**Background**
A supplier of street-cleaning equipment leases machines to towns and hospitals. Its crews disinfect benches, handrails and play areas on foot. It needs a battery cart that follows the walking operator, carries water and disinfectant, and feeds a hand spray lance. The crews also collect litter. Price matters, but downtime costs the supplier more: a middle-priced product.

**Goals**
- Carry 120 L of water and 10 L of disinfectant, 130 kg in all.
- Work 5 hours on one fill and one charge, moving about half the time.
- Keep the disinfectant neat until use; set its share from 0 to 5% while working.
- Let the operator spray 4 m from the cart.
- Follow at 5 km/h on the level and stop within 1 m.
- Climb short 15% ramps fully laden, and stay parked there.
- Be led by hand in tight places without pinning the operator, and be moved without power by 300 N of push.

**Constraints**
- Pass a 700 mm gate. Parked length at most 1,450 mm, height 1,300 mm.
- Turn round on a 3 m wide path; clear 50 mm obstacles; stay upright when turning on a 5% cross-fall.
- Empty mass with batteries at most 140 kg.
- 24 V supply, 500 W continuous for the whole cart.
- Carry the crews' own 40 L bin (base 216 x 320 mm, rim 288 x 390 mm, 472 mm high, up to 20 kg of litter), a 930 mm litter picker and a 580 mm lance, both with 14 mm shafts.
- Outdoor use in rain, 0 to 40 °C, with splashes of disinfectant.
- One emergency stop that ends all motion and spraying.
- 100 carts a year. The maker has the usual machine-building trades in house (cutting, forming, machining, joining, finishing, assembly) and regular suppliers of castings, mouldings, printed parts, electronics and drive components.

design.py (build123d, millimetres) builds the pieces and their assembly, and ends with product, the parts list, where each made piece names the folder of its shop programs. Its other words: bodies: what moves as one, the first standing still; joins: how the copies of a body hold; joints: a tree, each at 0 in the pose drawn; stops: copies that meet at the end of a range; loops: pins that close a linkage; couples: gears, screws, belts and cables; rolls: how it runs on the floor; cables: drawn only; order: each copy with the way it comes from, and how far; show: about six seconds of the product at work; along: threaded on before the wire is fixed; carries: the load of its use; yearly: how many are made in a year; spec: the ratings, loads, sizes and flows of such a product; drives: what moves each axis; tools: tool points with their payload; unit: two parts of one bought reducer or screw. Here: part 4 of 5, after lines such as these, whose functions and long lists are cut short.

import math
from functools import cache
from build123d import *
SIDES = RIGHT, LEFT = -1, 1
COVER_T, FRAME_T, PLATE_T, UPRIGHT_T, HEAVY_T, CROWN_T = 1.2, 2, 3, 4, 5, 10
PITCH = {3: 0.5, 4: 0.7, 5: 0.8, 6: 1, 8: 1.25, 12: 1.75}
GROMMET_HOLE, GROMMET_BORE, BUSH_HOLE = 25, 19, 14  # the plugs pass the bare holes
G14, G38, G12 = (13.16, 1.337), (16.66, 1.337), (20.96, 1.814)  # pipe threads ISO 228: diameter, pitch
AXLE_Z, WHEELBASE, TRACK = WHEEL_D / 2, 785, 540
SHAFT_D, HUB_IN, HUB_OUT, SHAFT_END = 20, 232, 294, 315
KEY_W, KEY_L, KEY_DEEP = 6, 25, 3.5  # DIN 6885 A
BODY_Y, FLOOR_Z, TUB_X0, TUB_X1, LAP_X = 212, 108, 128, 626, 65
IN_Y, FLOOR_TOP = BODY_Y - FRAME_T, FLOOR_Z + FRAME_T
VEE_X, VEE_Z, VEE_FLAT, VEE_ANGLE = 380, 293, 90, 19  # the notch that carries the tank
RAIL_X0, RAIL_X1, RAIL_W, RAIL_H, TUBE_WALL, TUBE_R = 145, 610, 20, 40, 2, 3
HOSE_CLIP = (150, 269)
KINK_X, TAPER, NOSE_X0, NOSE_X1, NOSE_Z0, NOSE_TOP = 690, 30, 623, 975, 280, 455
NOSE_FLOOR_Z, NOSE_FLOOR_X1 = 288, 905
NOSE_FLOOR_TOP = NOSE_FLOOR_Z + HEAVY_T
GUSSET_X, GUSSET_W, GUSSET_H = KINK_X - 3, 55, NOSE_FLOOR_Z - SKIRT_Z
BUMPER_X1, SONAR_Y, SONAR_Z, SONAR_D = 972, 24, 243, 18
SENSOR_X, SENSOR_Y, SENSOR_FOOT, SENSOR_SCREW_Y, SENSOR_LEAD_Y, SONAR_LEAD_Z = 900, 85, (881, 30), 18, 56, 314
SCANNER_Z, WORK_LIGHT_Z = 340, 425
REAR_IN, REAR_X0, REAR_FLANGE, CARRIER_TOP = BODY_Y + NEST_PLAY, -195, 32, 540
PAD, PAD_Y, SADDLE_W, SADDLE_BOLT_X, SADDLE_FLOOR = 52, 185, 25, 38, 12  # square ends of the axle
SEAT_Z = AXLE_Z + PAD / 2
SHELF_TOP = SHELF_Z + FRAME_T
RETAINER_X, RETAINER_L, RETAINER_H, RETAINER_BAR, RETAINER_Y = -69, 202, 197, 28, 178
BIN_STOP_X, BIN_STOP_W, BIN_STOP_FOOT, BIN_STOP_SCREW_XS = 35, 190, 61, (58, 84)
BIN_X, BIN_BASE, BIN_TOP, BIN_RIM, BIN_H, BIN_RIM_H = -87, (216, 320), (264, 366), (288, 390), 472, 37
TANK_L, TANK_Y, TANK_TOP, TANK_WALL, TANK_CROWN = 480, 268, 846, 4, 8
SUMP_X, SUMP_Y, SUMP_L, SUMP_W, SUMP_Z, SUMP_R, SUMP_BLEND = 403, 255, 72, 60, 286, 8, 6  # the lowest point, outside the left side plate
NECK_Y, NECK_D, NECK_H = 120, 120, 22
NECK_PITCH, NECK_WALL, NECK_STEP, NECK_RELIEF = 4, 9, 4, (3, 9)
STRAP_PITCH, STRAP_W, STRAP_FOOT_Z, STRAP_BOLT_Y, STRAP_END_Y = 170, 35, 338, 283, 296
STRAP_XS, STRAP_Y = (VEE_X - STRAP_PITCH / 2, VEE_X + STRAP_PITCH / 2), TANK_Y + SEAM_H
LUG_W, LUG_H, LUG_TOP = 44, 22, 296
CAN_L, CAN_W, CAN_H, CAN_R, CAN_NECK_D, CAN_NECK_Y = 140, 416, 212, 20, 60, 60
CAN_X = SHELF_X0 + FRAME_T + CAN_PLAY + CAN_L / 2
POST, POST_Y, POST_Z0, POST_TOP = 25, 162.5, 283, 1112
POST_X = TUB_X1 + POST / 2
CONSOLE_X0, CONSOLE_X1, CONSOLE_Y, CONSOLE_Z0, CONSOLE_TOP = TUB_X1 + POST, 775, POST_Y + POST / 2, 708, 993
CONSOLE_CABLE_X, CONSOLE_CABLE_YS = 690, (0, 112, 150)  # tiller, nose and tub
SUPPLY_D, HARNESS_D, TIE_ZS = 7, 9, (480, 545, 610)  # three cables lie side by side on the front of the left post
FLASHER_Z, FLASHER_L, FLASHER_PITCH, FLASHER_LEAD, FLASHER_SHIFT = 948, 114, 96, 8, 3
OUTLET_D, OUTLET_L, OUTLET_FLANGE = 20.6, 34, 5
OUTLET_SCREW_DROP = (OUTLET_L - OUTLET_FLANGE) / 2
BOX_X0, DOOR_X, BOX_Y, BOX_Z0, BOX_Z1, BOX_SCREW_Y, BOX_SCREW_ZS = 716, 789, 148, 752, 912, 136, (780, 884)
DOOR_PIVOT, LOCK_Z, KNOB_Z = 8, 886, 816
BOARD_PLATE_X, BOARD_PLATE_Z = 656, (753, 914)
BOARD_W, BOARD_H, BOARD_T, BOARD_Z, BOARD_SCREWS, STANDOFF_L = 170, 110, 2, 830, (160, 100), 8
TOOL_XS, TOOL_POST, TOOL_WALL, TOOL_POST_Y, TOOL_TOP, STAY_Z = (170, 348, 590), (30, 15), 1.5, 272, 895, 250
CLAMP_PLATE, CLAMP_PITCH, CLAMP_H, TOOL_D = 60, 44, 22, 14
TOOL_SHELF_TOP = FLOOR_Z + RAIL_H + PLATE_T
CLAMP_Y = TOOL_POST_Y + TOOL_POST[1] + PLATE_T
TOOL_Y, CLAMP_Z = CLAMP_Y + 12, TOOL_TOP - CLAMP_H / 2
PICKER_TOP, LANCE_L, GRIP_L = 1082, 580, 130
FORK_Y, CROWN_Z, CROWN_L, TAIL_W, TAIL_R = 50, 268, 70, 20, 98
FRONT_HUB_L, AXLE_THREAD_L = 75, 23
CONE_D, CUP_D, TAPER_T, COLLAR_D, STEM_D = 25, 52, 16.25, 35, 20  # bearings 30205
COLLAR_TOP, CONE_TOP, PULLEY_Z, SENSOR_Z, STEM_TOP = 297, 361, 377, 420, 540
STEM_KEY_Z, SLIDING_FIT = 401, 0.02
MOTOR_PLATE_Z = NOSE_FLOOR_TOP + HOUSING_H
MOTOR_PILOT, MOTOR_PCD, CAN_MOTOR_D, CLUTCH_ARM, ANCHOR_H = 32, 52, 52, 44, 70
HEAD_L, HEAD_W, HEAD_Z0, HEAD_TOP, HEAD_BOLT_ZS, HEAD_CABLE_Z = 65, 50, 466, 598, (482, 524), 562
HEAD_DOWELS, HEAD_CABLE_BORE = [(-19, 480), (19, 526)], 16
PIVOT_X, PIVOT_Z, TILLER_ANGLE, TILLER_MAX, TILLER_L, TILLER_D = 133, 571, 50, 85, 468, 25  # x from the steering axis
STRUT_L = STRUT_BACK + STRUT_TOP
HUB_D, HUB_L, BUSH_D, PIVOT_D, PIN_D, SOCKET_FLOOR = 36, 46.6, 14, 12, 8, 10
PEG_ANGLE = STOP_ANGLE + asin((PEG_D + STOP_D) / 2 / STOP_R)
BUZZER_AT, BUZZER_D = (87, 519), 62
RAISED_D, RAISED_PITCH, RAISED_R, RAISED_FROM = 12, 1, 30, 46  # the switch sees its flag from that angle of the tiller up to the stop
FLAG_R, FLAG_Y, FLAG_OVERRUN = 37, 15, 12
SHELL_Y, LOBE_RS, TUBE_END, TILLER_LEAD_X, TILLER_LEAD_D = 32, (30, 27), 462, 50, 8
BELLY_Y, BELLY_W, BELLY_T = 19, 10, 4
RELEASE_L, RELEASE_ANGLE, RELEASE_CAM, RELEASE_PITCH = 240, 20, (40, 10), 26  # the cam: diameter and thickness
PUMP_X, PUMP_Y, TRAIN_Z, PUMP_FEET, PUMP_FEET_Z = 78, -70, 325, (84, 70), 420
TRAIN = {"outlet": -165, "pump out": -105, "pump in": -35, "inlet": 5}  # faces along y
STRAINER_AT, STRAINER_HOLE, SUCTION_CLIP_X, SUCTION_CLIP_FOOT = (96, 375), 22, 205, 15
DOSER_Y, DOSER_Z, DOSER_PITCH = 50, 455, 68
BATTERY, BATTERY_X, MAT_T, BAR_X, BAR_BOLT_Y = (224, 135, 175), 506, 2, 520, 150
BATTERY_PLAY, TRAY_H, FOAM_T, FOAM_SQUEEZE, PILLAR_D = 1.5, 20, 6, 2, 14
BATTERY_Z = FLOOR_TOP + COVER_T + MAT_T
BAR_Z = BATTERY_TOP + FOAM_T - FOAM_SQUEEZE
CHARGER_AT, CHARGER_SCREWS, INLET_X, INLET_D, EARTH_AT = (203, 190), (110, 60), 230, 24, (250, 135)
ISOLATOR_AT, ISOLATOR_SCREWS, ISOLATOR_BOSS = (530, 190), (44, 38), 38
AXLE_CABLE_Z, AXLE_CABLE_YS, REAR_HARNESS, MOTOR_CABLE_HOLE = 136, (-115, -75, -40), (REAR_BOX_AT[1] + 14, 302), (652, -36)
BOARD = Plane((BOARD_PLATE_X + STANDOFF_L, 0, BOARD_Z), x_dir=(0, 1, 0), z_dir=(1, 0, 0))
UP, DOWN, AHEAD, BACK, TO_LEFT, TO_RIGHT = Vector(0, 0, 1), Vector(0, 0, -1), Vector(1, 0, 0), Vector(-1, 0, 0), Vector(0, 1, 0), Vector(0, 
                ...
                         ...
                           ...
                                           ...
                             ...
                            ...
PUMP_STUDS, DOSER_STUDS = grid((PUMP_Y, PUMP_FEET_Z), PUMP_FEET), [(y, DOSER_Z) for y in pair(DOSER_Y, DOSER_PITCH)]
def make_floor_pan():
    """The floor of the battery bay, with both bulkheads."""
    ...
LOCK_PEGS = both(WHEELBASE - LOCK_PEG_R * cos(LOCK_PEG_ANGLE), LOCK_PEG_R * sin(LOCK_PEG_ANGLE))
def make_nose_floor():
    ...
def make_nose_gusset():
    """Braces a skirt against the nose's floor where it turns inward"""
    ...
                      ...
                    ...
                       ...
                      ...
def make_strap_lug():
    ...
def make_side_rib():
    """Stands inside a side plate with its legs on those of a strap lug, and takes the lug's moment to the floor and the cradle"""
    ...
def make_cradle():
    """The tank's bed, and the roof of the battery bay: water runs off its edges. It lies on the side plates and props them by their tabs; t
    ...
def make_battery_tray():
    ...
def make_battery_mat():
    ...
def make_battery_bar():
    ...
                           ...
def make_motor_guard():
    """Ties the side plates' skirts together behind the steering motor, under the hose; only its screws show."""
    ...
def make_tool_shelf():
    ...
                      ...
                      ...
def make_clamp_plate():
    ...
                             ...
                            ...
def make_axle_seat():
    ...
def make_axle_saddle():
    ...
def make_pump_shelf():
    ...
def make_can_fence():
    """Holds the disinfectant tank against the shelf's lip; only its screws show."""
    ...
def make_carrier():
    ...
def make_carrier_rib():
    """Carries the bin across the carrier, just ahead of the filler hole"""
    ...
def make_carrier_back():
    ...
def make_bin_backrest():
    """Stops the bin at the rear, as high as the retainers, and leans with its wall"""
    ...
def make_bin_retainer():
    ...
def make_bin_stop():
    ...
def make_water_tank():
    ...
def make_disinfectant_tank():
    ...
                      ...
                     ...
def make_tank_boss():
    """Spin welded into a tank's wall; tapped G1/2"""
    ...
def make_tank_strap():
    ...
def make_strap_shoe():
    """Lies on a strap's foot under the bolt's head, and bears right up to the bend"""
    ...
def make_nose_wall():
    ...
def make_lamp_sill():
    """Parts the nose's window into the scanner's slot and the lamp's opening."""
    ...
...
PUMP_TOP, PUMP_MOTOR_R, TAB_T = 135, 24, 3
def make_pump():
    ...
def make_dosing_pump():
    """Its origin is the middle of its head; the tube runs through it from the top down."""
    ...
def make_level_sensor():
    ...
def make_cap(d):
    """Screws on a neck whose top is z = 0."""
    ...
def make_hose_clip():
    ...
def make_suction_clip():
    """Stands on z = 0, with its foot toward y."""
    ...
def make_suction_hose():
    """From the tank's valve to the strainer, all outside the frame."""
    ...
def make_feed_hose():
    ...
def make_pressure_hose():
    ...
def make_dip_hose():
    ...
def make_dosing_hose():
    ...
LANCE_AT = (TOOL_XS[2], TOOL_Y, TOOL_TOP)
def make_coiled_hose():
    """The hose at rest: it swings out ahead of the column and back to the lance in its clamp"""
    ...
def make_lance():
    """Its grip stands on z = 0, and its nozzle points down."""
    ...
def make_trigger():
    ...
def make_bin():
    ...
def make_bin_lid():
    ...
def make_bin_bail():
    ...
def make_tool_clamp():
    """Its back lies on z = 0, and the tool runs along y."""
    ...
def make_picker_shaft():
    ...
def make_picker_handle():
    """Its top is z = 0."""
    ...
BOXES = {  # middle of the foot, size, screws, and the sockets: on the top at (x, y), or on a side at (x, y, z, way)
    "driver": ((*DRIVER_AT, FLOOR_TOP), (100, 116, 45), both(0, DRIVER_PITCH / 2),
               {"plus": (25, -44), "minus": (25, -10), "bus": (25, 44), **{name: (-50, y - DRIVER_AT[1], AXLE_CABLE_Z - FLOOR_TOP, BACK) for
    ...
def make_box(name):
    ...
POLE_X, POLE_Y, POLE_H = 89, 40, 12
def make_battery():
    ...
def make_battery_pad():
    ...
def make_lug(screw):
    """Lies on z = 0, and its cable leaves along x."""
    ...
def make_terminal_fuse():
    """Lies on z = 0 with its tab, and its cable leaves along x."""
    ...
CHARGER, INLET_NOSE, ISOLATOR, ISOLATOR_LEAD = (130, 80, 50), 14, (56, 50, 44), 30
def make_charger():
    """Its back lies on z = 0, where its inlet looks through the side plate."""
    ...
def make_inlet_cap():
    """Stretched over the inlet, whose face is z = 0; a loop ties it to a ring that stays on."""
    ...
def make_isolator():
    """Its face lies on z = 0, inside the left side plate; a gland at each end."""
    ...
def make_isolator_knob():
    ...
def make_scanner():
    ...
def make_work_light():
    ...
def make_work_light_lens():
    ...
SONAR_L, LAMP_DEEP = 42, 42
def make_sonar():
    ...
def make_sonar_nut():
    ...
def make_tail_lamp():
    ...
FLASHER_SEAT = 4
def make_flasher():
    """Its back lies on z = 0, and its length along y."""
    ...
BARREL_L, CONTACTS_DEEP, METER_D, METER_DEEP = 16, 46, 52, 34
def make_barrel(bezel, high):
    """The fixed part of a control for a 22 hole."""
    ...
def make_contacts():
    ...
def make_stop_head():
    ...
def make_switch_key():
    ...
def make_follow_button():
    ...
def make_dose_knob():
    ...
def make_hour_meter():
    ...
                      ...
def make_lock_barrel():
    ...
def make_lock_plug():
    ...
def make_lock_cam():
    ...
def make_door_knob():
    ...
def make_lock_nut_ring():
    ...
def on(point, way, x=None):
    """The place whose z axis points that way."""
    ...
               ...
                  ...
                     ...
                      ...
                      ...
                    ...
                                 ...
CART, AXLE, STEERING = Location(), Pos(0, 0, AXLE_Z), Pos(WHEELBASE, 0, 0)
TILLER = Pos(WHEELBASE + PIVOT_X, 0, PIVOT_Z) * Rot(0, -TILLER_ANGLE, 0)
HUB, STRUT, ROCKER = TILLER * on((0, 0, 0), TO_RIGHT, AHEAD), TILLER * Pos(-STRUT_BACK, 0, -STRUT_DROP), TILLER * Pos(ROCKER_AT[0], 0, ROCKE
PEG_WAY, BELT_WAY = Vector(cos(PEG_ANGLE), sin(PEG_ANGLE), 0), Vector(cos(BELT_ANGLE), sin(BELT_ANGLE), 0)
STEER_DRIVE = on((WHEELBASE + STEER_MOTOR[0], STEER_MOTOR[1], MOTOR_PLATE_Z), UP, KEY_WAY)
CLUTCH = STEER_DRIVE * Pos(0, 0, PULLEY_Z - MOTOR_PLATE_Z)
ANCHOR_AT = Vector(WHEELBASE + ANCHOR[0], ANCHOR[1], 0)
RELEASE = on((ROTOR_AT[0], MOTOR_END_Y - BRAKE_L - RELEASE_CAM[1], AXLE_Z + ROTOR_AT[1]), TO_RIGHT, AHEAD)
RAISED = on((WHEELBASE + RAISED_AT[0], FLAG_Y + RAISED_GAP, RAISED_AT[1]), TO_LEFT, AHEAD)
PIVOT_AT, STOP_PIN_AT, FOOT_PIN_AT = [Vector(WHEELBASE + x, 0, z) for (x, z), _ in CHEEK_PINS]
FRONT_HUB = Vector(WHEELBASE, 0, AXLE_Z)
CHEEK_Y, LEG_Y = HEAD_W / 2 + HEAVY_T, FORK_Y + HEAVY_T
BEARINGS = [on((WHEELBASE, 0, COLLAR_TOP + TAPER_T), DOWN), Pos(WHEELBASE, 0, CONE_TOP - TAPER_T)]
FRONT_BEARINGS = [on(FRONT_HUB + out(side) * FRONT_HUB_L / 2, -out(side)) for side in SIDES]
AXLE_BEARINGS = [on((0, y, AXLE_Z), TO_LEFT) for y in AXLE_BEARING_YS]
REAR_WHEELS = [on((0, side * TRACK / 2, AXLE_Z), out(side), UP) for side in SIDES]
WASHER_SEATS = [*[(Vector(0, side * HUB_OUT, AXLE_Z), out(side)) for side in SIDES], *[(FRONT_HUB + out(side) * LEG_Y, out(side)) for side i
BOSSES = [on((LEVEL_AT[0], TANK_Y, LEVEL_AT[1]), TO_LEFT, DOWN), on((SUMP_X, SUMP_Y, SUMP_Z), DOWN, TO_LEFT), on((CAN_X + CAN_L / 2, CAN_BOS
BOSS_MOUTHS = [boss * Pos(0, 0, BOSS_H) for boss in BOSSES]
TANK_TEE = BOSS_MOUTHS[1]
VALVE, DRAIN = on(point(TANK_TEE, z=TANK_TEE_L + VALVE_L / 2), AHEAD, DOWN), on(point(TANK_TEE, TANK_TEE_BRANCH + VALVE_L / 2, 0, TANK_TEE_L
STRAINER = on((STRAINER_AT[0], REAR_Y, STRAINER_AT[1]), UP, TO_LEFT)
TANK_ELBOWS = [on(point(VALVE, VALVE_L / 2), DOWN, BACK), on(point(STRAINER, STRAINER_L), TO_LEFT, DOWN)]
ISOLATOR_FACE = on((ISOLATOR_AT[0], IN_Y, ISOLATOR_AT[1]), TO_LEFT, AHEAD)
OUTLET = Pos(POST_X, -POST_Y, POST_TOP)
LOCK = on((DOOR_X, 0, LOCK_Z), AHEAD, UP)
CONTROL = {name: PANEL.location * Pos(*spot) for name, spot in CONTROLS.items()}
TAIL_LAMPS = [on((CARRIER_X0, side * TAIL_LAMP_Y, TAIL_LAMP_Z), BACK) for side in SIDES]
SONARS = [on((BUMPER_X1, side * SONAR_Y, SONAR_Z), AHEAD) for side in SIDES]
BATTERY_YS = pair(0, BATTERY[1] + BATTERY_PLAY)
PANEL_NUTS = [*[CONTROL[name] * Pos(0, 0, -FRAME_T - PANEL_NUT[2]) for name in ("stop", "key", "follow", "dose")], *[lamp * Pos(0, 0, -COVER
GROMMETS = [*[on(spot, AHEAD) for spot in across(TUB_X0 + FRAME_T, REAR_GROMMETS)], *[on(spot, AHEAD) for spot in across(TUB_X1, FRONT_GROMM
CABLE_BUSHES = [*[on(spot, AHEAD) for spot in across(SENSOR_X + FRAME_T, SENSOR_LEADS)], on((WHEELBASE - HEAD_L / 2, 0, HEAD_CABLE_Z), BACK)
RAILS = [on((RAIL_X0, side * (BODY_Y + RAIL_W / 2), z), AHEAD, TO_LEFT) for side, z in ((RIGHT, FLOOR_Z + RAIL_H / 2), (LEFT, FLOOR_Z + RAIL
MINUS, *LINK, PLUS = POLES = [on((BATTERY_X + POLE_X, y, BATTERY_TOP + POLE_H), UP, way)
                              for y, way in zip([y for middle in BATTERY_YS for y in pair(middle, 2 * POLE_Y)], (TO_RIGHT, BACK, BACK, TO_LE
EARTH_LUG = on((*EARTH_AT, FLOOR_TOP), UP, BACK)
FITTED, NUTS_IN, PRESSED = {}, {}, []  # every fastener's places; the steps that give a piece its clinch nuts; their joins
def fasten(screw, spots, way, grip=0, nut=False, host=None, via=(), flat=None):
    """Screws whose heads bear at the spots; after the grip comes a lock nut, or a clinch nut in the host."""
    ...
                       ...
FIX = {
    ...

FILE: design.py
    "panel": [*fasten("Button screw M4x8", across(CONSOLE_X0 - FRAME_T, REAR_PANEL_SCREWS), BACK, FRAME_T + COVER_T, host="Console case"),
              *fasten("Button screw M4x8", across(CONSOLE_X1 + FRAME_T, FRONT_PANEL_SCREWS), AHEAD, FRAME_T + COVER_T, host="Console front")],
    "flashers": each_side(lambda s: fasten("Tapping screw 3.5x9.5", [(POST_X, s * (CONSOLE_Y + FLASHER_SEAT), z) for z in pair(FLASHER_Z, FLASHER_PITCH)], out(s))),
    "outlet": fasten("Pan screw M3x6", [point(OUTLET, -POST / 2, 0, -OUTLET_SCREW_DROP)], BACK),
    "tool clamps": fasten("Button screw M4x12", [(x, CLAMP_Y + TAB_T, CLAMP_Z) for post_x in TOOL_XS for x in pair(post_x, CLAMP_PITCH)], TO_LEFT, TAB_T + PLATE_T, nut=True)}


if __name__ == "__main__":
    assembly = Compound(children=[
        CART * make_floor_pan(),  # Floor pan-1
        CART * make_right_side_plate(),  # Right side plate-1
        CART * make_left_side_plate(),  # Left side plate-1
        CART * make_nose_floor(),  # Nose floor-1
        *[on((GUSSET_X, side * IN_Y, NOSE_FLOOR_Z), AHEAD * side, -out(side)) * make_nose_gusset() for side in SIDES],  # Nose gusset
        *[place * make_side_rail() for place in RAILS],  # Side rail
        Pos(POST_X, -POST_Y, POST_Z0) * make_right_post(),  # Right post-1
        Pos(POST_X, POST_Y, POST_Z0) * make_left_post(),  # Left post-1
        on((POST_X, POST / 2 - POST_Y, POST_TOP - POST / 2), TO_LEFT, AHEAD) * make_top_bar(),  # Top bar-1
        *[Pos(x, side * BODY_Y, LUG_TOP) * turned(side) * make_strap_lug() for side in SIDES for x in STRAP_XS],  # Strap lug
        *[Pos(x, side * (IN_Y - LUG_H), FLOOR_TOP) * turned(side) * make_side_rib() for side in SIDES for x in STRAP_XS],  # Side rib
        CART * make_console_case(),  # Console case-1
        CART * make_console_front(),  # Console front-1
        CART * make_tool_shelf(),  # Tool shelf-1
        *[Pos(x, TOOL_POST_Y + TOOL_POST[1] / 2, TOOL_SHELF_TOP) * make_tool_post() for x in TOOL_XS],  # Tool post
        *[on((x, BODY_Y + RAIL_W, STAY_Z), TO_LEFT, AHEAD) * make_post_stay() for x in TOOL_XS],  # Post stay
        *[on((x, CLAMP_Y, CLAMP_Z), TO_RIGHT, AHEAD) * make_clamp_plate() for x in TOOL_XS],  # Clamp plate
        CART * make_motor_guard(),  # Motor guard-1

        CART * make_cradle(),  # Cradle-1
        Pos(BATTERY_X, 0, FLOOR_TOP) * make_battery_tray(),  # Battery tray-1
        Pos(BATTERY_X, 0, BATTERY_Z - MAT_T) * make_battery_mat(),  # Battery mat-1
        Pos(BAR_X, 0, BAR_Z) * make_battery_bar(),  # Battery bar-1
        *[Pos(*spot, FLOOR_TOP) * make_battery_pillar() for spot in both(BAR_X, BAR_BOLT_Y)],  # Battery pillar
        CART * make_right_rear_plate(),  # Right rear plate-1
        CART * make_left_rear_plate(),  # Left rear plate-1
        CART * make_pump_shelf(),  # Pump shelf-1
        *[Pos(0, side * PAD_Y, SEAT_Z) * turned(side) * make_axle_seat() for side in SIDES],  # Axle seat
        *[Pos(0, side * PAD_Y, AXLE_Z - PAD / 2 - SADDLE_FLOOR) * make_axle_saddle() for side in SIDES],  # Axle saddle
        CART * make_can_fence(),  # Can fence-1
        CART * make_carrier(),  # Carrier-1
        CART * make_carrier_back(),  # Carrier back-1
        CART * make_carrier_rib(),  # Carrier rib-1
        *[Pos(RETAINER_X, side * RETAINER_Y, CARRIER_TOP) * turned(side) * make_bin_retainer() for side in SIDES],  # Bin retainer
        Pos(BIN_STOP_X, 0, CARRIER_TOP) * Rot(0, 0, 90) * make_bin_stop(),  # Bin stop-1
        CART * make_bin_backrest(),  # Bin backrest-1
        Pos(VEE_X, 0, 0) * make_water_tank(),  # Water tank-1
        Pos(CAN_X, 0, SHELF_TOP) * make_disinfectant_tank(),  # Disinfectant tank-1
        *[Pos(VEE_X, side * NECK_Y, TANK_TOP) * make_tank_neck() for side in SIDES],  # Tank neck
        Pos(CAN_X, CAN_NECK_Y, SHELF_TOP + CAN_H) * make_can_neck(),  # Can neck-1
        *[place * make_tank_boss() for place in BOSSES],  # Tank boss
        *[Pos(x, 0, 0) * make_tank_strap() for x in STRAP_XS],  # Tank strap
        *[Pos(x, side * STRAP_BOLT_Y, STRAP_FOOT_Z + FRAME_T) * turned(side) * make_strap_shoe() for x in STRAP_XS for side in SIDES],  # Strap shoe
        CART * make_nose_wall(),  # Nose wall-1
        CART * make_lamp_sill(),  # Lamp sill-1
        CART * make_nose_top(),  # Nose top-1
        CART * make_deck_plate(),  # Deck plate-1
        CART * make_bumper(),  # Bumper-1
        CART * make_sensor_bracket(),  # Sensor bracket-1
        CART * make_control_panel(),  # Control panel-1
        CART * make_board_plate(),  # Board plate-1
        BOARD.location * make_controller_board(),  # Controller board-1
        CART * make_glove_box(),  # Glove box-1
        Pos(DOOR_AT[0], 0, DOOR_AT[1]) * make_door(),  # Door-1
        OUTLET * make_hose_outlet(),  # Hose outlet-1
        Pos(WHEELBASE, 0, CROWN_Z) * make_fork_crown(),  # Fork crown-1
        *[on(FRONT_HUB + TO_LEFT * y, TO_RIGHT, AHEAD) * make_fork_leg() for y in (-FORK_Y, LEG_Y)],  # Fork leg
        STEERING * make_stem(),  # Stem-1
        Pos(WHEELBASE, 0, NOSE_FLOOR_TOP) * make_bearing_housing(),  # Bearing housing-1
        Pos(WHEELBASE, 0, MOTOR_PLATE_Z) * make_motor_plate(),  # Motor plate-1
        on(FRONT_HUB, TO_LEFT) * make_front_axle(),  # Front axle-1
        *[on(FRONT_HUB + out(side) * FRONT_HUB_L / 2, out(side)) * make_wheel_spacer() for side in SIDES],  # Wheel spacer
        Pos(WHEELBASE, 0, HEAD_Z0) * make_steering_head(),  # Steering head-1
        on((WHEELBASE, -HEAD_W / 2, 0), TO_RIGHT, AHEAD) * make_tiller_cheek(),  # Tiller cheek-1
        on((WHEELBASE, CHEEK_Y, 0), TO_RIGHT, AHEAD) * make_switch_cheek(),  # Switch cheek-1
        *[on(spot, TO_LEFT) * make_pivot_pin() for spot in (PIVOT_AT, STOP_PIN_AT)],  # Pivot pin
        on(FOOT_PIN_AT, TO_LEFT) * make_strut_pin(),  # Strut pin-1
        *[on(FOOT_PIN_AT + out(side) * (HEAD_W / 2 - 0.2), -out(side)) * make_strut_spacer() for side in SIDES],  # Strut spacer
        HUB * make_tiller_hub(),  # Tiller hub-1
        *[place * make_stop_peg() for place in (HUB * on(PEG_WAY * SOCKET_FLOOR, PEG_WAY), *[on(spot, DOWN) for spot in level(NOSE_FLOOR_TOP, LOCK_PEGS)])],  # Stop peg
        HUB * Pos(0, 0, -FLAG_Y) * Rot(0, 0, PEG_ANGLE) * make_switch_flag(),  # Switch flag-1
        TILLER * make_tiller_tube(),  # Tiller tube-1
        TILLER * make_right_head_shell(),  # Right head shell-1
        TILLER * make_left_head_shell(),  # Left head shell-1
        RELEASE * make_release_lever(),  # Release lever-1
        AXLE * make_axle_housing(),  # Axle housing-1
        *[place * make_bearing_outer_ring() for place in AXLE_BEARINGS],  # Axle bearing outer ring
        *[place * make_bearing_inner_ring() for place in AXLE_BEARINGS],  # Axle bearing inner ring
        *[on((0, side * TUBE_END_Y, AXLE_Z), -out(side)) * make_axle_seal() for side in SIDES],  # Axle seal
        AXLE * make_right_half_shaft(),  # Right half shaft-1
        AXLE * make_left_half_shaft(),  # Left half shaft-1
        AXLE * make_differential(),  # Differential-1
        AXLE * make_countershaft(),  # Countershaft-1
        AXLE * make_traction_stator(),  # Traction stator-1
        AXLE * make_traction_rotor(),  # Traction rotor-1
        AXLE * make_parking_brake(),  # Parking brake-1
        RELEASE * make_release_cam(),  # Release cam-1
        AXLE * make_motor_encoder(),  # Motor encoder-1
        *[place * make_rear_rim() for place in REAR_WHEELS],  # Rear rim
        *[place * make_tyre() for place in REAR_WHEELS],  # Rear tyre
        on(FRONT_HUB, TO_LEFT) * make_front_rim(),  # Front rim-1
        on(FRONT_HUB, TO_LEFT) * make_tyre(),  # Front tyre-1
        *[place * make_bearing_outer_ring() for place in FRONT_BEARINGS],  # Wheel bearing outer ring
        *[place * make_bearing_inner_ring() for place in FRONT_BEARINGS],  # Wheel bearing inner ring
        FRONT_BEARINGS[0] * Pos(0, 0, BALL_BEARING[2]) * make_hub_tube(),  # Hub tube-1
        *[on(seat, way) * make_wheel_washer() for seat, way in WASHER_SEATS],  # Wheel washer
        *[place * make_key(KEY_W, KEY_L) for place in (*[on((0, side * KEY_Y, AXLE_Z + SHAFT_D / 2 - KEY_DEEP), UP, TO_LEFT) for side in SIDES], on((WHEELBASE + STEM_D / 2 - KEY_DEEP, 0, STEM_KEY_Z), AHEAD, UP))],  # Key
        *[place * make_bearing_cup() for place in BEARINGS],  # Bearing cup
        *[place * make_bearing_cone() for place in BEARINGS],  # Bearing cone
        Pos(WHEELBASE, 0, NOSE_FLOOR_Z + 0.5) * make_stem_seal(),  # Stem seal-1
        Pos(WHEELBASE, 0, CONE_TOP) * make_support_washer(),  # Support washer-1
        *[Pos(WHEELBASE, 0, CONE_TOP + SUPPORT_WASHER[2] + k * RING_NUT[2]) * make_ring_nut() for k in range(2)],  # Ring nut
        Pos(WHEELBASE, 0, NOSE_TOP + PLATE_T) * make_v_ring(),  # V-ring-1
        STEER_DRIVE * make_steering_gearbox(),  # Steering gearbox-1
        STEER_DRIVE * make_steering_motor(),  # Steering motor-1
        STEER_DRIVE * make_steering_motor_shaft(),  # Steering motor shaft-1
        STEER_DRIVE * on((MOTOR_KEY_FLOOR, 0, MOTOR_KEY_Z), AHEAD, UP) * make_key(*MOTOR_KEY),  # Motor key-1
        CLUTCH * make_clutch_hub(),  # Clutch hub-1
        on(CLUTCH.position, UP, -BELT_WAY) * make_clutch_coil(),  # Clutch coil-1
        CLUTCH * make_small_pulley(),  # Small pulley-1
        Pos(WHEELBASE, 0, PULLEY_Z) * make_large_pulley(),  # Large pulley-1
        on((WHEELBASE, 0, PULLEY_Z + PULLEY_W / 2), UP, BELT_WAY) * make_belt(),  # Belt-1
        STEERING * make_angle_sensor(),  # Angle sensor-1
        STEERING * make_angle_sensor_hub(),  # Angle sensor hub-1
        Pos(ANCHOR_AT + UP * (MOTOR_PLATE_Z + HEAVY_T)) * make_sensor_post(),  # Sensor post-1
        *[on(PIVOT_AT + out(side) * HUB_L / 2, out(side)) * make_bush() for side in SIDES],  # Bush
        *[on(PIVOT_AT + out(side) * (HEAD_W / 2 - WAVE_WASHER[2]), out(side)) * make_wave_washer() for side in SIDES],  # Wave washer
        *[on(spot + out(side) * CLIP_Y, out(side)) * make_circlip(PIVOT_D) for side in SIDES for spot in (PIVOT_AT, STOP_PIN_AT)],  # Pivot circlip
        *[on(FOOT_PIN_AT + out(side) * CLIP_Y, out(side)) * make_circlip(PIN_D) for side in SIDES],  # Pin circlip
        on(STOP_PIN_AT + TO_RIGHT * (HEAD_W / 2 - 0.5), TO_LEFT) * make_stop_sleeve(),  # Stop sleeve-1
        STRUT * make_strut_rod(),  # Gas spring rod-1
        STRUT * make_strut_tube(),  # Gas spring tube-1
        on(point(STRUT, STRUT_L, -EYE_PIN_L / 2), TO_LEFT) * make_dowel(EYE_PIN_L),  # Dowel-1
        *[on(spot, TO_LEFT) * make_dowel(2 * CHEEK_Y) for spot in beside(-CHEEK_Y, steered(HEAD_DOWELS))],  # Head dowel
        ROCKER * make_rocker_body(),  # Rocker body-1
        ROCKER * make_rocker(),  # Rocker-1
        *[TILLER * Pos(0, side * BELLY_Y, 0) * make_belly_strip() for side in SIDES],  # Belly strip
        RAISED * make_raised_switch(),  # Raised switch-1
        RAISED * Pos(0, 0, CHEEK_Y - RAISED.position.Y) * make_thin_nut(),  # Switch nut-1
        on((WHEELBASE + BUZZER_AT[0], -CHEEK_Y, BUZZER_AT[1]), TO_RIGHT) * make_buzzer(),  # Buzzer-1
        *[Pos(VEE_X, side * NECK_Y, TANK_TOP + NECK_H) * make_cap(NECK_D) for side in SIDES],  # Tank cap
        Pos(CAN_X, CAN_NECK_Y, SHELF_TOP + CAN_H + NECK_H) * make_cap(CAN_NECK_D),  # Can cap-1
        *[place * make_level_sensor() for place in BOSS_MOUTHS[::2]],  # Level sensor
        TANK_TEE * make_tank_tee(),  # Tank tee-1
        *[place * make_valve_body() for place in (VALVE, DRAIN)],  # Valve body
        *[place * make_valve_handle() for place in (VALVE, DRAIN * Rot(0, 0, 90))],  # Valve handle
        *[place * make_elbow("tank") for place in TANK_ELBOWS],  # Tank elbow
        STRAINER * make_strainer(),  # Strainer-1
        STRAINER * Pos(STRAINER_L / 2, 0, -BOWL_SEAT) * make_strainer_bowl(),  # Strainer bowl-1
        on((STRAINER_AT[0], IN_Y, STRAINER_AT[1]), TO_RIGHT) * make_straight_fitting("wall"),  # Bulkhead fitting-1
        on((PUMP_X, TRAIN["inlet"], TRAIN_Z), TO_LEFT) * make_straight_fitting("feed"),  # Feed fitting-1
        on((PUMP_X, TRAIN["pump in"], TRAIN_Z), TO_LEFT, UP) * make_mixing_tee(),  # Mixing tee-1
        Pos(PUMP_X, PUMP_Y, TRAIN_Z) * make_pump(),  # Pump-1
        on((PUMP_X, TRAIN["pump out"], TRAIN_Z), TO_RIGHT, BACK) * make_accumulator(),  # Accumulator-1
        on((PUMP_X, TRAIN["outlet"], TRAIN_Z), TO_RIGHT, DOWN) * make_spray_valve(),  # Spray valve-1
        Pos(DOSER_X, DOSER_Y, DOSER_Z) * make_dosing_pump(),  # Dosing pump-1
        OUTLET * on((0, 0, -OUTLET_L), DOWN) * make_straight_fitting("riser"),  # Riser fitting-1
        OUTLET * Pos(0, 0, OUTLET_FLANGE) * make_elbow("outlet"),  # Outlet elbow-1
        on((HOSE_CLIP[0], -IN_Y, HOSE_CLIP[1]), TO_LEFT, AHEAD) * make_hose_clip(),  # Hose clip-1
        Pos(SUCTION_CLIP_X, SUMP_Y, TOOL_SHELF_TOP) * make_suction_clip(),  # Suction clip-1
        CART * make_suction_hose(),  # Suction hose-1
        CART * make_feed_hose(),  # Feed hose-1
        CART * make_pressure_hose(),  # Pressure hose-1
        CART * make_dip_hose(),  # Dip hose-1
        CART * make_dosing_hose(),  # Dosing hose-1
        CART * make_coiled_hose(),  # Coiled hose-1
        Pos(*LANCE_AT) * make_lance(),  # Lance-1
        Pos(*LANCE_AT) * make_trigger(),  # Trigger-1
        Pos(BIN_X, 0, CARRIER_TOP) * make_bin(),  # Bin-1
        Pos(BIN_X, 0, CARRIER_TOP) * make_bin_lid(),  # Bin lid-1
        Pos(BIN_X, 0, CARRIER_TOP) * make_bin_bail(),  # Bin bail-1
        *[on((x, CLAMP_Y, CLAMP_Z), TO_LEFT, AHEAD) * make_tool_clamp() for x in TOOL_XS],  # Tool clamp
        Pos(TOOL_XS[1], TOOL_Y, TOOL_SHELF_TOP) * make_picker_shaft(),  # Picker shaft-1
        Pos(TOOL_XS[1], TOOL_Y, PICKER_TOP) * make_picker_handle(),  # Picker handle-1
        *[Pos(BATTERY_X, y, BATTERY_Z) * make_battery() for y in BATTERY_YS],  # Battery
        on((CHARGER_AT[0], IN_Y, CHARGER_AT[1]), TO_RIGHT, AHEAD) * make_charger(),  # Charger-1
        on((INLET_X, IN_Y + INLET_NOSE, CHARGER_AT[1]), TO_LEFT, BACK) * make_inlet_cap(),  # Inlet cap-1
        ISOLATOR_FACE * make_isolator(),  # Isolator-1
        ISOLATOR_FACE * make_isolator_knob(),  # Isolator knob-1
        EARTH_LUG * make_lug(5),  # Earth lug-1
        *[place * make_lug(6) for place in (MINUS, *LINK)],  # Cable lug
        PLUS * make_terminal_fuse(),  # Terminal fuse-1
        Pos(BAR_X, 0, BAR_Z - FOAM_T) * make_battery_pad(),  # Battery pad-1
        Pos(*BOXES["driver"][0]) * make_box("driver"),  # Traction driver-1
        Pos(*BOXES["contactor"][0]) * make_box("contactor"),  # Contactor-1
        Pos(*BOXES["fuses"][0]) * make_box("fuses"),  # Fuse box-1
        Pos(*BOXES["rear"][0]) * make_box("rear"),  # Rear terminal box-1
        Pos(*BOXES["nose"][0]) * make_box("nose"),  # Nose terminal box-1
        Pos(*BOXES["computer"][0]) * make_box("computer"),  # Tracking computer-1
        Pos(SENSOR_X + FRAME_T, 0, SCANNER_Z) * make_scanner(),  # Laser scanner-1
        Pos(SENSOR_X + FRAME_T, 0, WORK_LIGHT_Z) * make_work_light(),  # Work light-1
        Pos(SENSOR_X + FRAME_T, 0, WORK_LIGHT_Z) * make_work_light_lens(),  # Work light lens-1
        *[place * make_sonar() for place in SONARS],  # Ultrasonic sensor
        *[place * Pos(0, 0, -FRAME_T - 4) * make_sonar_nut() for place in SONARS],  # Sensor nut
        *[place * make_tail_lamp() for place in TAIL_LAMPS],  # Tail lamp
        *[on((POST_X, side * CONSOLE_Y, FLASHER_Z), out(side), AHEAD) * make_flasher() for side in SIDES],  # Flasher
        CONTROL["stop"] * make_barrel(29.5, 11),  # Stop button body-1
        CONTROL["stop"] * make_stop_head(),  # Stop button head-1
        CONTROL["stop"] * make_contacts(),  # Stop button contacts-1
        CONTROL["key"] * make_barrel(30, 9),  # Key switch body-1
        CONTROL["key"] * make_switch_key(),  # Switch key-1
        CONTROL["key"] * make_contacts(),  # Key switch contacts-1
        CONTROL["follow"] * make_barrel(29.5, 11),  # Follow button body-1
        CONTROL["follow"] * make_follow_button(),  # Follow button-1
        CONTROL["follow"] * make_contacts(),  # Follow button contacts-1
        CONTROL["dose"] * make_barrel(30, 4),  # Dose potentiometer-1
        CONTROL["dose"] * make_dose_knob(),  # Dose knob-1
        CONTROL["meter"] * make_hour_meter(),  # Hour meter-1
        CONTROL["meter"] * Pos(0, 0, -FRAME_T - 6) * make_meter_nut(),  # Meter nut-1
        *[place * make_panel_nut() for place in PANEL_NUTS],  # Panel nut
        LOCK * make_lock_barrel(),  # Lock barrel-1
        LOCK * make_lock_plug(),  # Lock plug-1
        LOCK * make_lock_cam(),  # Lock cam-1
        LOCK * Pos(0, 0, -COVER_T - 3) * make_lock_nut_ring(),  # Lock ring-1
        on((DOOR_X, 0, KNOB_Z), AHEAD) * make_door_knob(),  # Door knob-1
        *[on(spot, out(side)) * make_rivet() for side in SIDES for spot in beside(side * BOX_Y, DOOR_RIVETS)],  # Door rivet
        *[place * make_grommet(FRAME_T) for place in GROMMETS],  # Grommet
        *[Pos(CONSOLE_CABLE_X, y, CONSOLE_Z0 + COVER_T) * make_grommet(COVER_T) for y in CONSOLE_CABLE_YS],  # Console grommet
        *[Pos(POST_X, POST_Y, z) * make_cable_tie() for z in TIE_ZS],  # Cable tie
        *[place * make_cable_bush(BUSH_HOLE) for place in CABLE_BUSHES],  # Cable bush
        Pos(*MOTOR_CABLE_HOLE, NOSE_FLOOR_TOP) * make_cable_bush(BUSH_HOLE, HEAVY_T + 1),  # Floor cable bush-1
        *[on(spot, AHEAD) * make_cable_bush(FLASHER_LEAD - 1) for spot in across(CONSOLE_X0 + COVER_T, FLASHER_HOLES)],  # Flasher cable bush
        on(point(TILLER, TILLER_LEAD_X, -TILLER_D / 2), TO_RIGHT) * make_cable_bush(TILLER_LEAD_D),  # Tiller cable bush-1
        Pos(WHEELBASE, 0, HEAD_TOP) * make_cable_bush(HEAD_CABLE_BORE),  # Head cable bush-1
        Pos(POST_X, -POST_Y, POST_Z0) * make_post_liner(),  # Post liner-1
        *[rail * end * Rot(0, 0, 90) * make_tube_plug(RAIL_H, RAIL_W, TUBE_WALL) for end in (Rot(180, 0, 0), Pos(0, 0, RAIL_X1 - RAIL_X0)) for rail in RAILS],  # Rail plug
        Pos(POST_X, POST_Y, POST_TOP) * make_tube_plug(POST, POST, TUBE_WALL),  # Post plug-1
        *[Pos(x, TOOL_POST_Y + TOOL_POST[1] / 2, TOOL_TOP) * make_tube_plug(*TOOL_POST, TOOL_WALL) for x in TOOL_XS],  # Tool post plug
        *[on(spot, AHEAD) * make_clinch_standoff() for spot in across(BOARD_PLATE_X, grid((0, BOARD_Z), BOARD_SCREWS))],  # Standoff
        *[place * make_clinch_stud() for place in (*[on(spot, BACK) for spot in across(TUB_X0 + FRAME_T, PUMP_STUDS + DOSER_STUDS)], Pos(*EARTH_AT, FLOOR_Z))],  # Stud
        *[place * make_bolt(5, 12) for place in FITTED["Bolt M5x12"]],  # Bolt M5x12
        *[place * make_bolt(8, 200) for place in FITTED["Bolt M8x200"]],  # Bolt M8x200
        *[place * make_bolt(8, 65) for place in FITTED["Bolt M8x65"]],  # Bolt M8x65
        *[place * make_bolt(8, 75) for place in FITTED["Bolt M8x75"]],  # Bolt M8x75
        *[place * make_bolt(8, 80) for place in FITTED["Bolt M8x80"]],  # Bolt M8x80
        *[place * make_button_screw(4, 12) for place in FITTED["Button screw M4x12"]],  # Button screw M4x12
        *[place * make_button_screw(4, 8) for place in FITTED["Button screw M4x8"]],  # Button screw M4x8
        *[place * make_button_screw(5, 10) for place in FITTED["Button screw M5x10"]],  # Button screw M5x10
        *[place * make_button_screw(6, 12) for place in FITTED["Button screw M6x12"]],  # Button screw M6x12
        *[place * make_button_screw(6, 16) for place in FITTED["Button screw M6x16"]],  # Button screw M6x16
        *[place * make_button_screw(8, 16) for place in FITTED["Button screw M8x16"]],  # Button screw M8x16
        *[place * make_cap_screw(5, 50) for place in FITTED["Cap screw M5x50"]],  # Cap screw M5x50
        *[place * make_cap_screw(6, 16) for place in FITTED["Cap screw M6x16"]],  # Cap screw M6x16
        *[place * make_cap_screw(8, 20) for place in FITTED["Cap screw M8x20"]],  # Cap screw M8x20
        *[place * make_clinch_nut(4) for place in FITTED["Clinch nut M4"]],  # Clinch nut M4
        *[place * make_clinch_nut(5) for place in FITTED["Clinch nut M5"]],  # Clinch nut M5
        *[place * make_clinch_nut(6) for place in FITTED["Clinch nut M6"]],  # Clinch nut M6
        *[place * make_lock_nut(12) for place in FITTED["Lock nut M12"]],  # Lock nut M12
        *[place * make_lock_nut(4) for place in FITTED["Lock nut M4"]],  # Lock nut M4
        *[place * make_lock_nut(5) for place in FITTED["Lock nut M5"]],  # Lock nut M5
        *[place * make_lock_nut(6) for place in FITTED["Lock nut M6"]],  # Lock nut M6
        *[place * make_lock_nut(8) for place in FITTED["Lock nut M8"]],  # Lock nut M8
        *[place * make_nut(8) for place in FITTED["Nut M8"]],  # Nut M8
        *[place * make_pan_screw(3, 6) for place in FITTED["Pan screw M3x6"]],  # Pan screw M3x6
        *[place * make_set_screw(4, 8) for place in FITTED["Set screw M4x8"]],  # Set screw M4x8
        *[place * make_set_screw(5, 6) for place in FITTED["Set screw M5x6"]],  # Set screw M5x6
        *[place * make_set_screw(6, 10) for place in FITTED["Set screw M6x10"]],  # Set screw M6x10
        *[place * make_tapping_screw(3.5, 9.5) for place in FITTED["Tapping screw 3.5x9.5"]],  # Tapping screw 3.5x9.5
    ])

# ---------------------------------------------------------------- product

GREY, WHITE, BLACK, RUBBER, ZINC = "#34373c paint", "#eceef0 paint", "black plastic", "black rubber", "zinc steel"
S235, S355, DC01, CRMO, ALLOY, SHEET_ALLOY = "mild steel S235", "structural steel S355", "steel DC01", "alloy steel 42CrMo4", "aluminium 6061-T6", "aluminium 5052-H32"
TRANSAXLE = "transaxle gearbox 24:1 with differential, 24 V 400 W motor, 4 N m brake with hand release and inhibit switch, and encoder"
REAR_WHEEL, FRONT_WHEEL = "foam-filled wheel 3.00-4, 260 x 85, keyed hub 20, 150 kg", "foam-filled wheel 3.00-4, 260 x 85, hub bored for two bearings 6004, 150 kg"
GEAR_MOTOR, TAPER_BEARING = "sealed 24 V gear motor, planetary 100:1, 30 rpm, 10 N m, 20 N m peak, keyed shaft 14 for 800 N radial, IP65", "taper roller bearing 30205, 25 x 52 x 16.25"
GAS_SPRING, HALL_ROCKER = "gas spring with friction brake 10/28, stroke 80, length 512, 60 N, holding 200 N", "Hall thumb rocker 5 V, spring centred, with terminals for a belly switch"
ANGLE_SENSOR, BALL_VALVE = "hollow-shaft absolute angle sensor 58, bore 20, 5 V", "PP ball valve G1/2 with T handle, EPDM seals, bore 12, 10 bar"
TOOTH_CLUTCH = "electromagnetic tooth clutch 24 V 10 W, open without current, ratchets at 18 N m, bore 14, with pulley HTD 8M, 24 teeth, 20 mm belt"
BOWL_STRAINER, BREAKER = "bowl strainer G1/2, PP, 80 mesh, EPDM seal, 10 bar", "battery isolator switch with resettable circuit breaker 48 V 60 A, IP67"
LANCE, BIN, PICKER = "spray lance 580 with trigger valve and cone nozzle 0.4 L/min at 2.8 bar", "waste bin 40 L with lid and bail", "litter picker 930"
STOP, KEY_SWITCH = "emergency stop switch, mushroom 40, 22 hole, 2 NC, 24 V 10 A", "key switch, 22 hole, on and off, 24 V 10 A"
BUTTON, POT = "push button switch, 22 hole, 1 NO, 24 V", "panel potentiometer 22 mm, 10k linear, with knob"
CAM_LOCK, WORK_LIGHT, HOUR_METER = "quarter-turn cam lock, barrel 19, tongue 35", "LED work light 24 V 6 W", "hour meter with battery gauge 52 mm, 24 V"
STANDARDS = {"Button screw": "ISO7380", "Cap screw": "ISO4762", "Pan screw": "ISO7045", "Set screw": "ISO4026", "Bolt": "ISO4017", "Nut": "ISO4032", "Lock nut": "ISO10511", "Clinch nut": "CLINCH",
             "Tapping screw": "TAPPING"}


def made(material, finish, *names): return {name: {"folder": name.lower().replace(" ", "_"), "material": material, "finish": finish} for name in names}
def bought(name, material, finish, grams, *threads, **more): return {"bought": name, "material": material, "finish": finish, "grams": grams, **({"threads": list(threads)} if threads else {}), **more}
def male(size, start, end): return {"male": True, "d": size[0], "pitch": size[1], "from": list(start), "to": list(end)}
def female(size, start, end): return {**male(size, start, end), "male": False}
def metric(d): return d, PITCH[d]
def axial(kind, size, z0, z1): return kind(size, (0, 0, z0), (0, 0, z1))
def inline_threads(length): return axial(male, G38, 0, -MALE_L), axial(female, G38, length, length - FEMALE_L)
def fitting(name, sizes, grams): return bought(name + ", PP with EPDM seals, 10 bar", "PP", "grey plastic", grams, axial(male, sizes[0], 0, -sizes[1]))
def tubing(name, finish, grams, d, material="polyethylene"): return bought(name, material, finish, grams, flexible=True, tube=d)
def tank_port(mouth, way): return female(G12, mouth, Vector(mouth) - way * (TANK_THREAD_L + 0.5))
def barrel(name, grams): return bought(name, "PA6", BLACK, grams, axial(male, (22, 1.5), 0, -BARREL_L))
def sensor_holes(): return [female(metric(4), (0, side * SENSOR_SCREW_Y, 0), (8, side * SENSOR_SCREW_Y, 0)) for side in SIDES]


PIECES = {
    **made(S235, GREY, "Floor pan", "Right side plate", "Left side plate", "Nose gusset", "Side rail", "Top bar", "Strap lug", "Side rib", "Strap shoe", "Tool shelf", "Clamp plate",
           "Motor guard", "Battery bar", "Right rear plate", "Left rear plate", "Pump shelf", "Axle seat", "Can fence", "Motor plate"),
    **made(S355, GREY, "Nose floor", "Right post", "Left post", "Tool post", "Post stay", "Bin retainer", "Fork crown", "Fork leg", "Tiller cheek", "Switch cheek", "Tiller hub", "Stop peg", "Tiller tube",
           "Tank strap", "Release lever"),
    **made(S355, WHITE, "Lamp sill", "Bumper"),
    **made(CRMO, GREY, "Stem"),
    **made(CRMO, ZINC, "Pivot pin"),
    **made(SHEET_ALLOY, GREY, "Cradle", "Bin stop", "Bin backrest", "Deck plate"),
    **made(SHEET_ALLOY, WHITE, "Sensor bracket"),
    **made(DC01, GREY, "Console case", "Console front", "Board plate", "Battery tray"),
    **made(DC01, WHITE, "Carrier", "Carrier back", "Carrier rib", "Nose wall", "Nose top", "Glove box", "Door"),
    **made(SHEET_ALLOY, "anodised aluminium", "Control panel"),
    **made(ALLOY, "aluminium", "Axle saddle", "Bearing housing", "Wheel spacer", "Strut spacer", "Battery pillar"),
    **made(ALLOY, "black anodised aluminium", "Steering head"),
    **made("stainless steel 303", "stainless steel", "Front axle", "Strut pin"),
    **made("stainless steel 316", "stainless steel", "Hose outlet"),
    **made("HDPE", "#e9eef2 plastic", "Water tank", "Disinfectant tank", "Tank neck", "Can neck", "Tank boss"),
    **made("PA12", "#202226 plastic", "Right head shell", "Left head shell"),
    **made("rubber EPDM", RUBBER, "Battery mat"),
    **made("FR4", "green", "Controller board"),
    **made(S235, GREY, "Switch flag"),
    "Axle housing": bought(TRANSAXLE, "aluminium", "#2a2c30 paint", 2000),
    "Axle bearing outer ring": bought(TRANSAXLE, "bearing steel", "steel", 42),
    "Axle bearing inner ring": bought(TRANSAXLE, "bearing steel", "steel", 27),
    "Axle seal": bought(TRANSAXLE, "rubber NBR", RUBBER, 8),
    "Right half shaft": bought(TRANSAXLE, "steel C45", "steel", 1000, male(metric(12), (0, 1 - HUB_OUT, 0), (0, -SHAFT_END, 0))),
    "Left half shaft": bought(TRANSAXLE, "steel C45", "steel", 540, male(metric(12), (0, HUB_OUT - 1, 0), (0, SHAFT_END, 0))),
    "Differential": bought(TRANSAXLE, "steel 16MnCr5", "steel", 1300),
    "Countershaft": bought(TRANSAXLE, "steel 16MnCr5", "steel", 430),
    "Traction stator": bought(TRANSAXLE, "steel and ferrite", "black paint", 2600),
    "Traction rotor": bought(TRANSAXLE, "steel and copper", "copper", 2000),
    "Parking brake": bought(TRANSAXLE, "steel", ZINC, 900),
    "Release cam": bought(TRANSAXLE, "steel", ZINC, 100, *[female(metric(6), (x, 0, 0), (x, 0, -RELEASE_CAM[1])) for x in pair(0, RELEASE_PITCH)]),
    "Motor encoder": bought(TRANSAXLE, "PA6", BLACK, 40),
    "Rear rim": bought(REAR_WHEEL, S235, "#73787f paint", 850),
    "Rear tyre": bought(REAR_WHEEL, "rubber", RUBBER, 1400),
    "Front rim": bought(FRONT_WHEEL, S235, "#73787f paint", 850),
    "Front tyre": bought(FRONT_WHEEL, "rubber", RUBBER, 1400),
    "Wheel bearing outer ring": {"bought": "BEARING 6004"},
    "Wheel bearing inner ring": {"bought": "BEARING 6004"},
    "Hub tube": bought("bearing spacer tube 20 x 25 x 51", S235, "steel", 65),
    "Wheel washer": bought("heavy washer DIN 7349, 13 x 30 x 6", "steel", ZINC, 27),
    "Key": bought("parallel key DIN6885 A 6 x 6 x 25, steel C45", "steel C45", "steel", 7),
    "Motor key": bought("parallel key DIN6885 A 5 x 5 x 32, steel C45", "steel C45", "steel", 6),
    "Bearing cup": bought(TAPER_BEARING, "bearing steel 100Cr6", "ground steel", 50),
    "Bearing cone": bought(TAPER_BEARING, "bearing steel 100Cr6", "ground steel", 100),
    "Stem seal": bought("rotary shaft seal 35 x 52 x 7, type A, nbr", "rubber", RUBBER, 18),
    "Support washer": bought("support washer DIN 988 S 25 x 35 x 2", "steel", "steel", 7),
    "Ring nut": bought("slotted ring or lock nut M25x1.5, 6 slots, 33 x 4", "steel", ZINC, 11, axial(female, (CONE_D, 1.5), 0, RING_NUT[2])),
    "V-ring": bought("V-ring seal 20, NBR", "rubber NBR", RUBBER, 2),
    "Steering gearbox": bought(GEAR_MOTOR, "steel and zinc", "steel", 1100, *[female(metric(5), (*spot, 0), (*spot, -10)) for spot in ring_of(MOTOR_PCD)]),
    "Steering motor": bought(GEAR_MOTOR, "zinc steel", "grey zinc steel", 900),
    "Steering motor shaft": bought(GEAR_MOTOR, "steel C45", "steel", 55),
    "Clutch hub": bought(TOOTH_CLUTCH, "steel", "steel", 300, female(metric(5), (MOTOR_SHAFT_D / 2 + 2.3, 0, -CLUTCH_COLLAR[1] / 2), (CLUTCH_COLLAR[0] / 2, 0, -CLUTCH_COLLAR[1] / 2))),
    "Clutch coil": bought(TOOTH_CLUTCH, "steel and copper", ZINC, 420),
    "Small pulley": bought(TOOTH_CLUTCH, "aluminium 6061", "aluminium", 170),
    "Large pulley": bought("timing pulley HTD 8M, 72 teeth, 20 mm belt, web with holes, no flanges, bore 20, keyway", "aluminium 6061", "aluminium", 680,
                           female(metric(6), (STEM_D / 2 + 2.8, 0, PULLEY_W + LARGE_HUB[1] / 2), (LARGE_HUB[0] / 2, 0, PULLEY_W + LARGE_HUB[1] / 2))),
    "Belt": bought("timing belt round-tooth 8 mm, 20 wide, endless, 720 long, 90 teeth", "rubber", RUBBER, 69, flexible=True),
    "Angle sensor": bought(ANGLE_SENSOR, "PBT-GF30", BLACK, 50),
    "Angle sensor hub": bought(ANGLE_SENSOR, "aluminium", "aluminium", 35, female(metric(4), (STEM_D / 2, 0, SENSOR_SET_Z), (18, 0, SENSOR_SET_Z))),
    "Sensor post": bought("hexagon standoff M6 x 70, female-female, 10 across flats, brass", "brass", "brass", 44, axial(female, metric(6), 0, 14), axial(female, metric(6), ANCHOR_H, ANCHOR_H - 14)),
    "Bush": bought("flanged plain bush 12 x 14 x 12, flange 20, plastic", "acetal (POM)", "#d9cf9a plastic", 1),
    "Pivot circlip": bought("shaft circlip DIN 471 12 x 1, groove 11.5 x 1.1", "spring steel", "blackened steel", 0.5, flexible=True),
    "Pin circlip": bought("shaft circlip DIN 471 8 x 0.8, groove 7.6 x 0.9", "spring steel", "blackened steel", 0.2, flexible=True),
    "Stop sleeve": bought("polyurethane rubber sleeve 12 x 18, 90 Shore A, cut to 49", "rubber", RUBBER, 8),
    "Gas spring rod": bought(GAS_SPRING, "steel", "chrome", 120),
    "Gas spring tube": bought(GAS_SPRING, "steel", "#202226 paint", 430),
    "Wave washer": bought("wave spring washer 12.5 x 19, free height 1.6, 120 N at 0.7", "stainless spring steel 301", "stainless steel", 0.3, flexible=True),
    "Dowel": {"bought": "ISO2338 8x40"},
    "Head dowel": {"bought": "ISO2338 8x60"},
    "Rocker body": bought(HALL_ROCKER, "PA6", BLACK, 14),
    "Rocker": bought(HALL_ROCKER, "PA6", BLACK, 4),
    "Belly strip": bought("pressure-sensitive switching strip 10 x 4, 1 NO with end resistor 8.2 kohm, 24 V, self-adhesive, 120 long", "rubber EPDM", RUBBER, 6),
    "Raised switch": bought("inductive proximity switch M12, 4 mm, 24 V, NPN, IP67", "brass", "nickel", 20, axial(male, (RAISED_D, RAISED_PITCH), 0, RAISED_L - 4)),
    "Switch nut": {"bought": "ISO4035 M12x1"},
    "Buzzer": bought("reversing buzzer 62 mm, 24 V 30 mA, stud M6", "ABS", "#c4c8cc plastic", 60, axial(male, metric(6), 0, -14)),
    "Tank cap": bought("vented tank cap 120 x 4 with gasket", "PP", "#343d52 plastic", 110, axial(female, (NECK_D, NECK_PITCH), 4 - NECK_H, 0)),
    "Can cap": bought("vented tank cap 60 x 4 with gasket", "PP", "#343d52 plastic", 30, axial(female, (CAN_NECK_D, NECK_PITCH), 4 - NECK_H, 0)),
    "Level sensor": bought("optical level sensor G1/2, 24 V", "PP", BLACK, 25, axial(male, G12, 0, -12)),
    "Tank elbow": fitting("push-in elbow G1/2, 12 mm tube, swivelling", ELBOWS["tank"], 22),
    "Spray valve": bought("angle solenoid valve 24 V 10 W, closed without current, G3/8 male to 8 mm push-in, bore 5, 0 to 6 bar, PP with EPDM seals", "PP and steel", BLACK, 120,
                          axial(male, G38, 0, -ELBOWS["pressure"][1])),
    "Outlet elbow": fitting("push-in elbow G1/4, 8 mm tube, swivelling", ELBOWS["outlet"], 9),
    "Riser fitting": fitting("push-in fitting G1/4, 8 mm tube, straight", STRAIGHTS["riser"], 5),
    "Feed fitting": fitting("push-in fitting G3/8, 12 mm tube, straight", STRAIGHTS["feed"], 10),
    "Bulkhead fitting": fitting("push-in bulkhead fitting G1/2, 12 mm tube, straight", STRAIGHTS["wall"], 16),
    "Tank tee": bought("PP tee G1/2, male, female and female, 10 bar", "PP", "grey plastic", 24, axial(male, G12, 0, -TANK_THREAD_L), tank_port((0, 0, TANK_TEE_L), UP), tank_port((TANK_TEE_BRANCH, 0, TANK_TEE_L / 2), AHEAD)),
    "Valve body": bought(BALL_VALVE, "PP", "grey plastic", 28, male(G12, (-VALVE_L / 2, 0, 0), (-VALVE_L / 2 - TANK_THREAD_L, 0, 0)), female(G12, (VALVE_L / 2, 0, 0), (VALVE_L / 2 - FEMALE_L, 0, 0))),
    "Valve handle": bought(BALL_VALVE, "PP", "red plastic", 7),
    "Strainer": bought(BOWL_STRAINER, "PP", "grey plastic", 65, tank_port((0, 0, 0), BACK), tank_port((STRAINER_L, 0, 0), AHEAD), female(BOWL_THREAD, (STRAINER_L / 2, 0, -BOWL_SEAT - 10), (STRAINER_L / 2, 0, -BOWL_SEAT))),
    "Strainer bowl": bought(BOWL_STRAINER, "PP", "#d8e4ea plastic", 35, axial(male, BOWL_THREAD, 0, -10)),
    "Mixing tee": bought("injection tee G3/8 with check valve, 6 mm tube", "PP", "grey plastic", 25, *inline_threads(TEE_L)),
    "Pump": bought("diaphragm pump 24 V 15 W, 0.4 L/min at 2.8 bar, continuous duty, with pressure switch 3.5 bar and relief valve 4.5 bar, EPDM valves, paired supply terminals", "PP and steel", BLACK, 850,
                   *[female(G38, (0, y, 0), (0, y - math.copysign(FEMALE_L, y), 0)) for y in pair(0, TRAIN["pump in"] - TRAIN["pump out"])]),
    "Accumulator": bought("diaphragm accumulator 0.12 L, G3/8, 8 bar, EPDM", "PP", BLACK, 140, *inline_threads(ACCUMULATOR_L)),
    "Dosing pump": bought("peristaltic dosing pump 24 V 4 W, 0 to 30 mL/min", "PP and steel", "#2f5fa8 plastic", 160),
    "Hose clip": bought("stand-off tube clip 8 mm with brass insert M6", "PP and brass", BLACK, 7, axial(female, metric(6), 0, 14)),
    "Suction clip": bought("tube clip 12 mm with foot for M4", "PP", BLACK, 3),
    "Suction hose": tubing("PE hose 12 x 10, 6 bar, cut to 465", "#d8e4ea plastic", 15, 12),
    "Feed hose": tubing("PE hose 12 x 10, 6 bar, cut to 205", "#d8e4ea plastic", 7, 12),
    "Pressure hose": tubing("PE hose 8 x 6, 10 bar", "#2f9be6 plastic", 30, 8),
    "Dip hose": tubing("PE hose 6 x 4, 10 bar, cut to 450", "#d8e4ea plastic", 7, 6),
    "Dosing hose": tubing("PE hose 6 x 4, 10 bar, cut to 125", "#d8e4ea plastic", 2, 6),
    "Coiled hose": tubing("coiled polyether PU hose 8 x 6, 10 bar, reach 5 m", "#2f9be6 plastic", 145, 8, "polyurethane"),
    "Lance": bought(LANCE, "PP and glass fibre", BLACK, 220),
    "Trigger": bought(LANCE, "PP", BLACK, 8),
    "Bin": bought(BIN, "PP", "#fdae05 plastic", 1500),
    "Bin lid": bought(BIN, "PP", "#fdc70a plastic", 300),
    "Bin bail": bought(BIN, "PP", BLACK, 70),
    "Tool clamp": bought("tool clip for 14 to 30 mm handles, rubber jaws on a nylon plate", "rubber and PA6", RUBBER, 20),
    "Picker shaft": bought(PICKER, "aluminium", "#3a3d40 paint", 170),
    "Picker handle": bought(PICKER, "PP", "#0c9a48 plastic", 70),
    "Battery": bought("AGM battery 12 V 47 Ah, M6 terminals", "lead in ABS", "#55595e plastic", 15500, *[female(metric(6), (*spot, BATTERY[2] + POLE_H), (*spot, BATTERY[2])) for spot in both(POLE_X, POLE_Y)]),
    "Battery pad": bought("EPDM foam tape 25 x 6, self-adhesive, cut to 260", "foam", "black foam", 5),
    "Cable lug": bought("insulated crimp cable lug 10 mm2, M6", "tinned copper", "tin", 6),
    "Earth lug": bought("crimp ring terminal 1.5 mm2, M5", "tinned copper", "tin", 2),
    "Terminal fuse": bought("battery terminal fuse 58 V 100 A in its holder, M6, with cap", "copper and PA6", "red plastic", 45),
    "Isolator": bought(BREAKER, "PBT-GF30", BLACK, 180, *[female(metric(5), (*spot, 0), (*spot, -10)) for spot in grid((0, 0), ISOLATOR_SCREWS)]),
    "Isolator knob": bought(BREAKER, "PA6", "red plastic", 10),
    "Inlet cap": bought("tethered sealing cap for a locking mains inlet 24, IP65", "rubber", RUBBER, 5),
    "Charger": bought("on-board charger 230 V to 24 V 8 A, potted, IP65, class I, with fuse, drive inhibit contact and locking IP65 mains inlet", "aluminium", "black anodised aluminium", 950, *[female(metric(5), (*spot, 0), (*spot, 10)) for spot in grid((0, 0), CHARGER_SCREWS)]),
    "Traction driver": bought("DC motor controller 24 V 70 A with brake output, inhibit input and CAN, IP65", "aluminium and ABS", BLACK, 450),
    "Contactor": bought("sealed DC contactor 24 V 80 A, IP67", "PA6 and copper", BLACK, 200),
    "Fuse box": bought("distribution box 24 V 80 A with plus and minus busbars and two self-resetting circuit breakers 10 A, IP65", "PA6", "grey plastic", 260),
    "Rear terminal box": bought("junction box with terminal block and 6 sockets, 24 V 10 A, IP65", "PA6", "grey plastic", 80),
    "Nose terminal box": bought("junction box with terminal block and 5 sockets, 24 V 10 A, IP65", "PA6", "grey plastic", 70),
    "Tracking computer": bought("embedded computer 24 V 10 W with CAN, IP65", "aluminium", "black anodised aluminium", 220),
    "Laser scanner": bought("2D laser scanner 24 V 4 W, 10 m, 270 degrees", "PC and aluminium", BLACK, 130, *sensor_holes()),
    "Work light": bought(WORK_LIGHT, "aluminium", "black paint", 130, *sensor_holes()),
    "Work light lens": bought(WORK_LIGHT, "PC", "clear", 10),
    "Ultrasonic sensor": bought("ultrasonic sensor M18, 24 V, 1 m", "PBT-GF30", BLACK, 25, axial(male, (SONAR_D, 1), 0, -SONAR_L)),
    "Sensor nut": bought("sensor nut M18x1", "PA6", BLACK, 2, axial(female, (SONAR_D, 1), 0, 4)),
    "Tail lamp": bought("signal lamp 22 mm, LED, 24 V AC/DC, red, screw terminals", "PC", "red plastic", 17, axial(male, (22, 1.5), 0, -27)),
    "Flasher": bought("amber LED flasher 24 V 3 W", "PC", "#ff6a10 plastic", 45),
    "Stop button body": barrel(STOP, 14),
    "Stop button head": bought(STOP, "PA6", "red plastic", 14),
    "Stop button contacts": bought(STOP, "PA6", "grey plastic", 28),
    "Key switch body": barrel(KEY_SWITCH, 12),
    "Switch key": bought(KEY_SWITCH, "zinc alloy", "chrome", 24),
    "Key switch contacts": bought(KEY_SWITCH, "PA6", "grey plastic", 20),
    "Follow button body": barrel(BUTTON, 12),
    "Follow button": bought(BUTTON, "PC", "#2f5fa8 plastic", 3),
    "Follow button contacts": bought(BUTTON, "PA6", "grey plastic", 19),
    "Dose potentiometer": barrel(POT, 14),
    "Dose knob": bought(POT, "PA6", BLACK, 8),
    "Hour meter": bought(HOUR_METER, "ABS", BLACK, 55, axial(male, (METER_D, 1.5), 0, -20)),
    "Meter nut": bought(HOUR_METER, "ABS", BLACK, 5, axial(female, (METER_D, 1.5), 0, 6)),
    "Panel nut": bought("slotted round panel nut M22x1.5, 28 wide, 3.5 thick, brass", "brass", "brass", 6, axial(female, (22, 1.5), 0, PANEL_NUT[2])),
    "Lock barrel": bought(CAM_LOCK, "zinc die-cast", "chrome", 18, axial(male, (19, 1), 0, -16)),
    "Lock plug": bought(CAM_LOCK, "zinc die-cast", "chrome", 13),
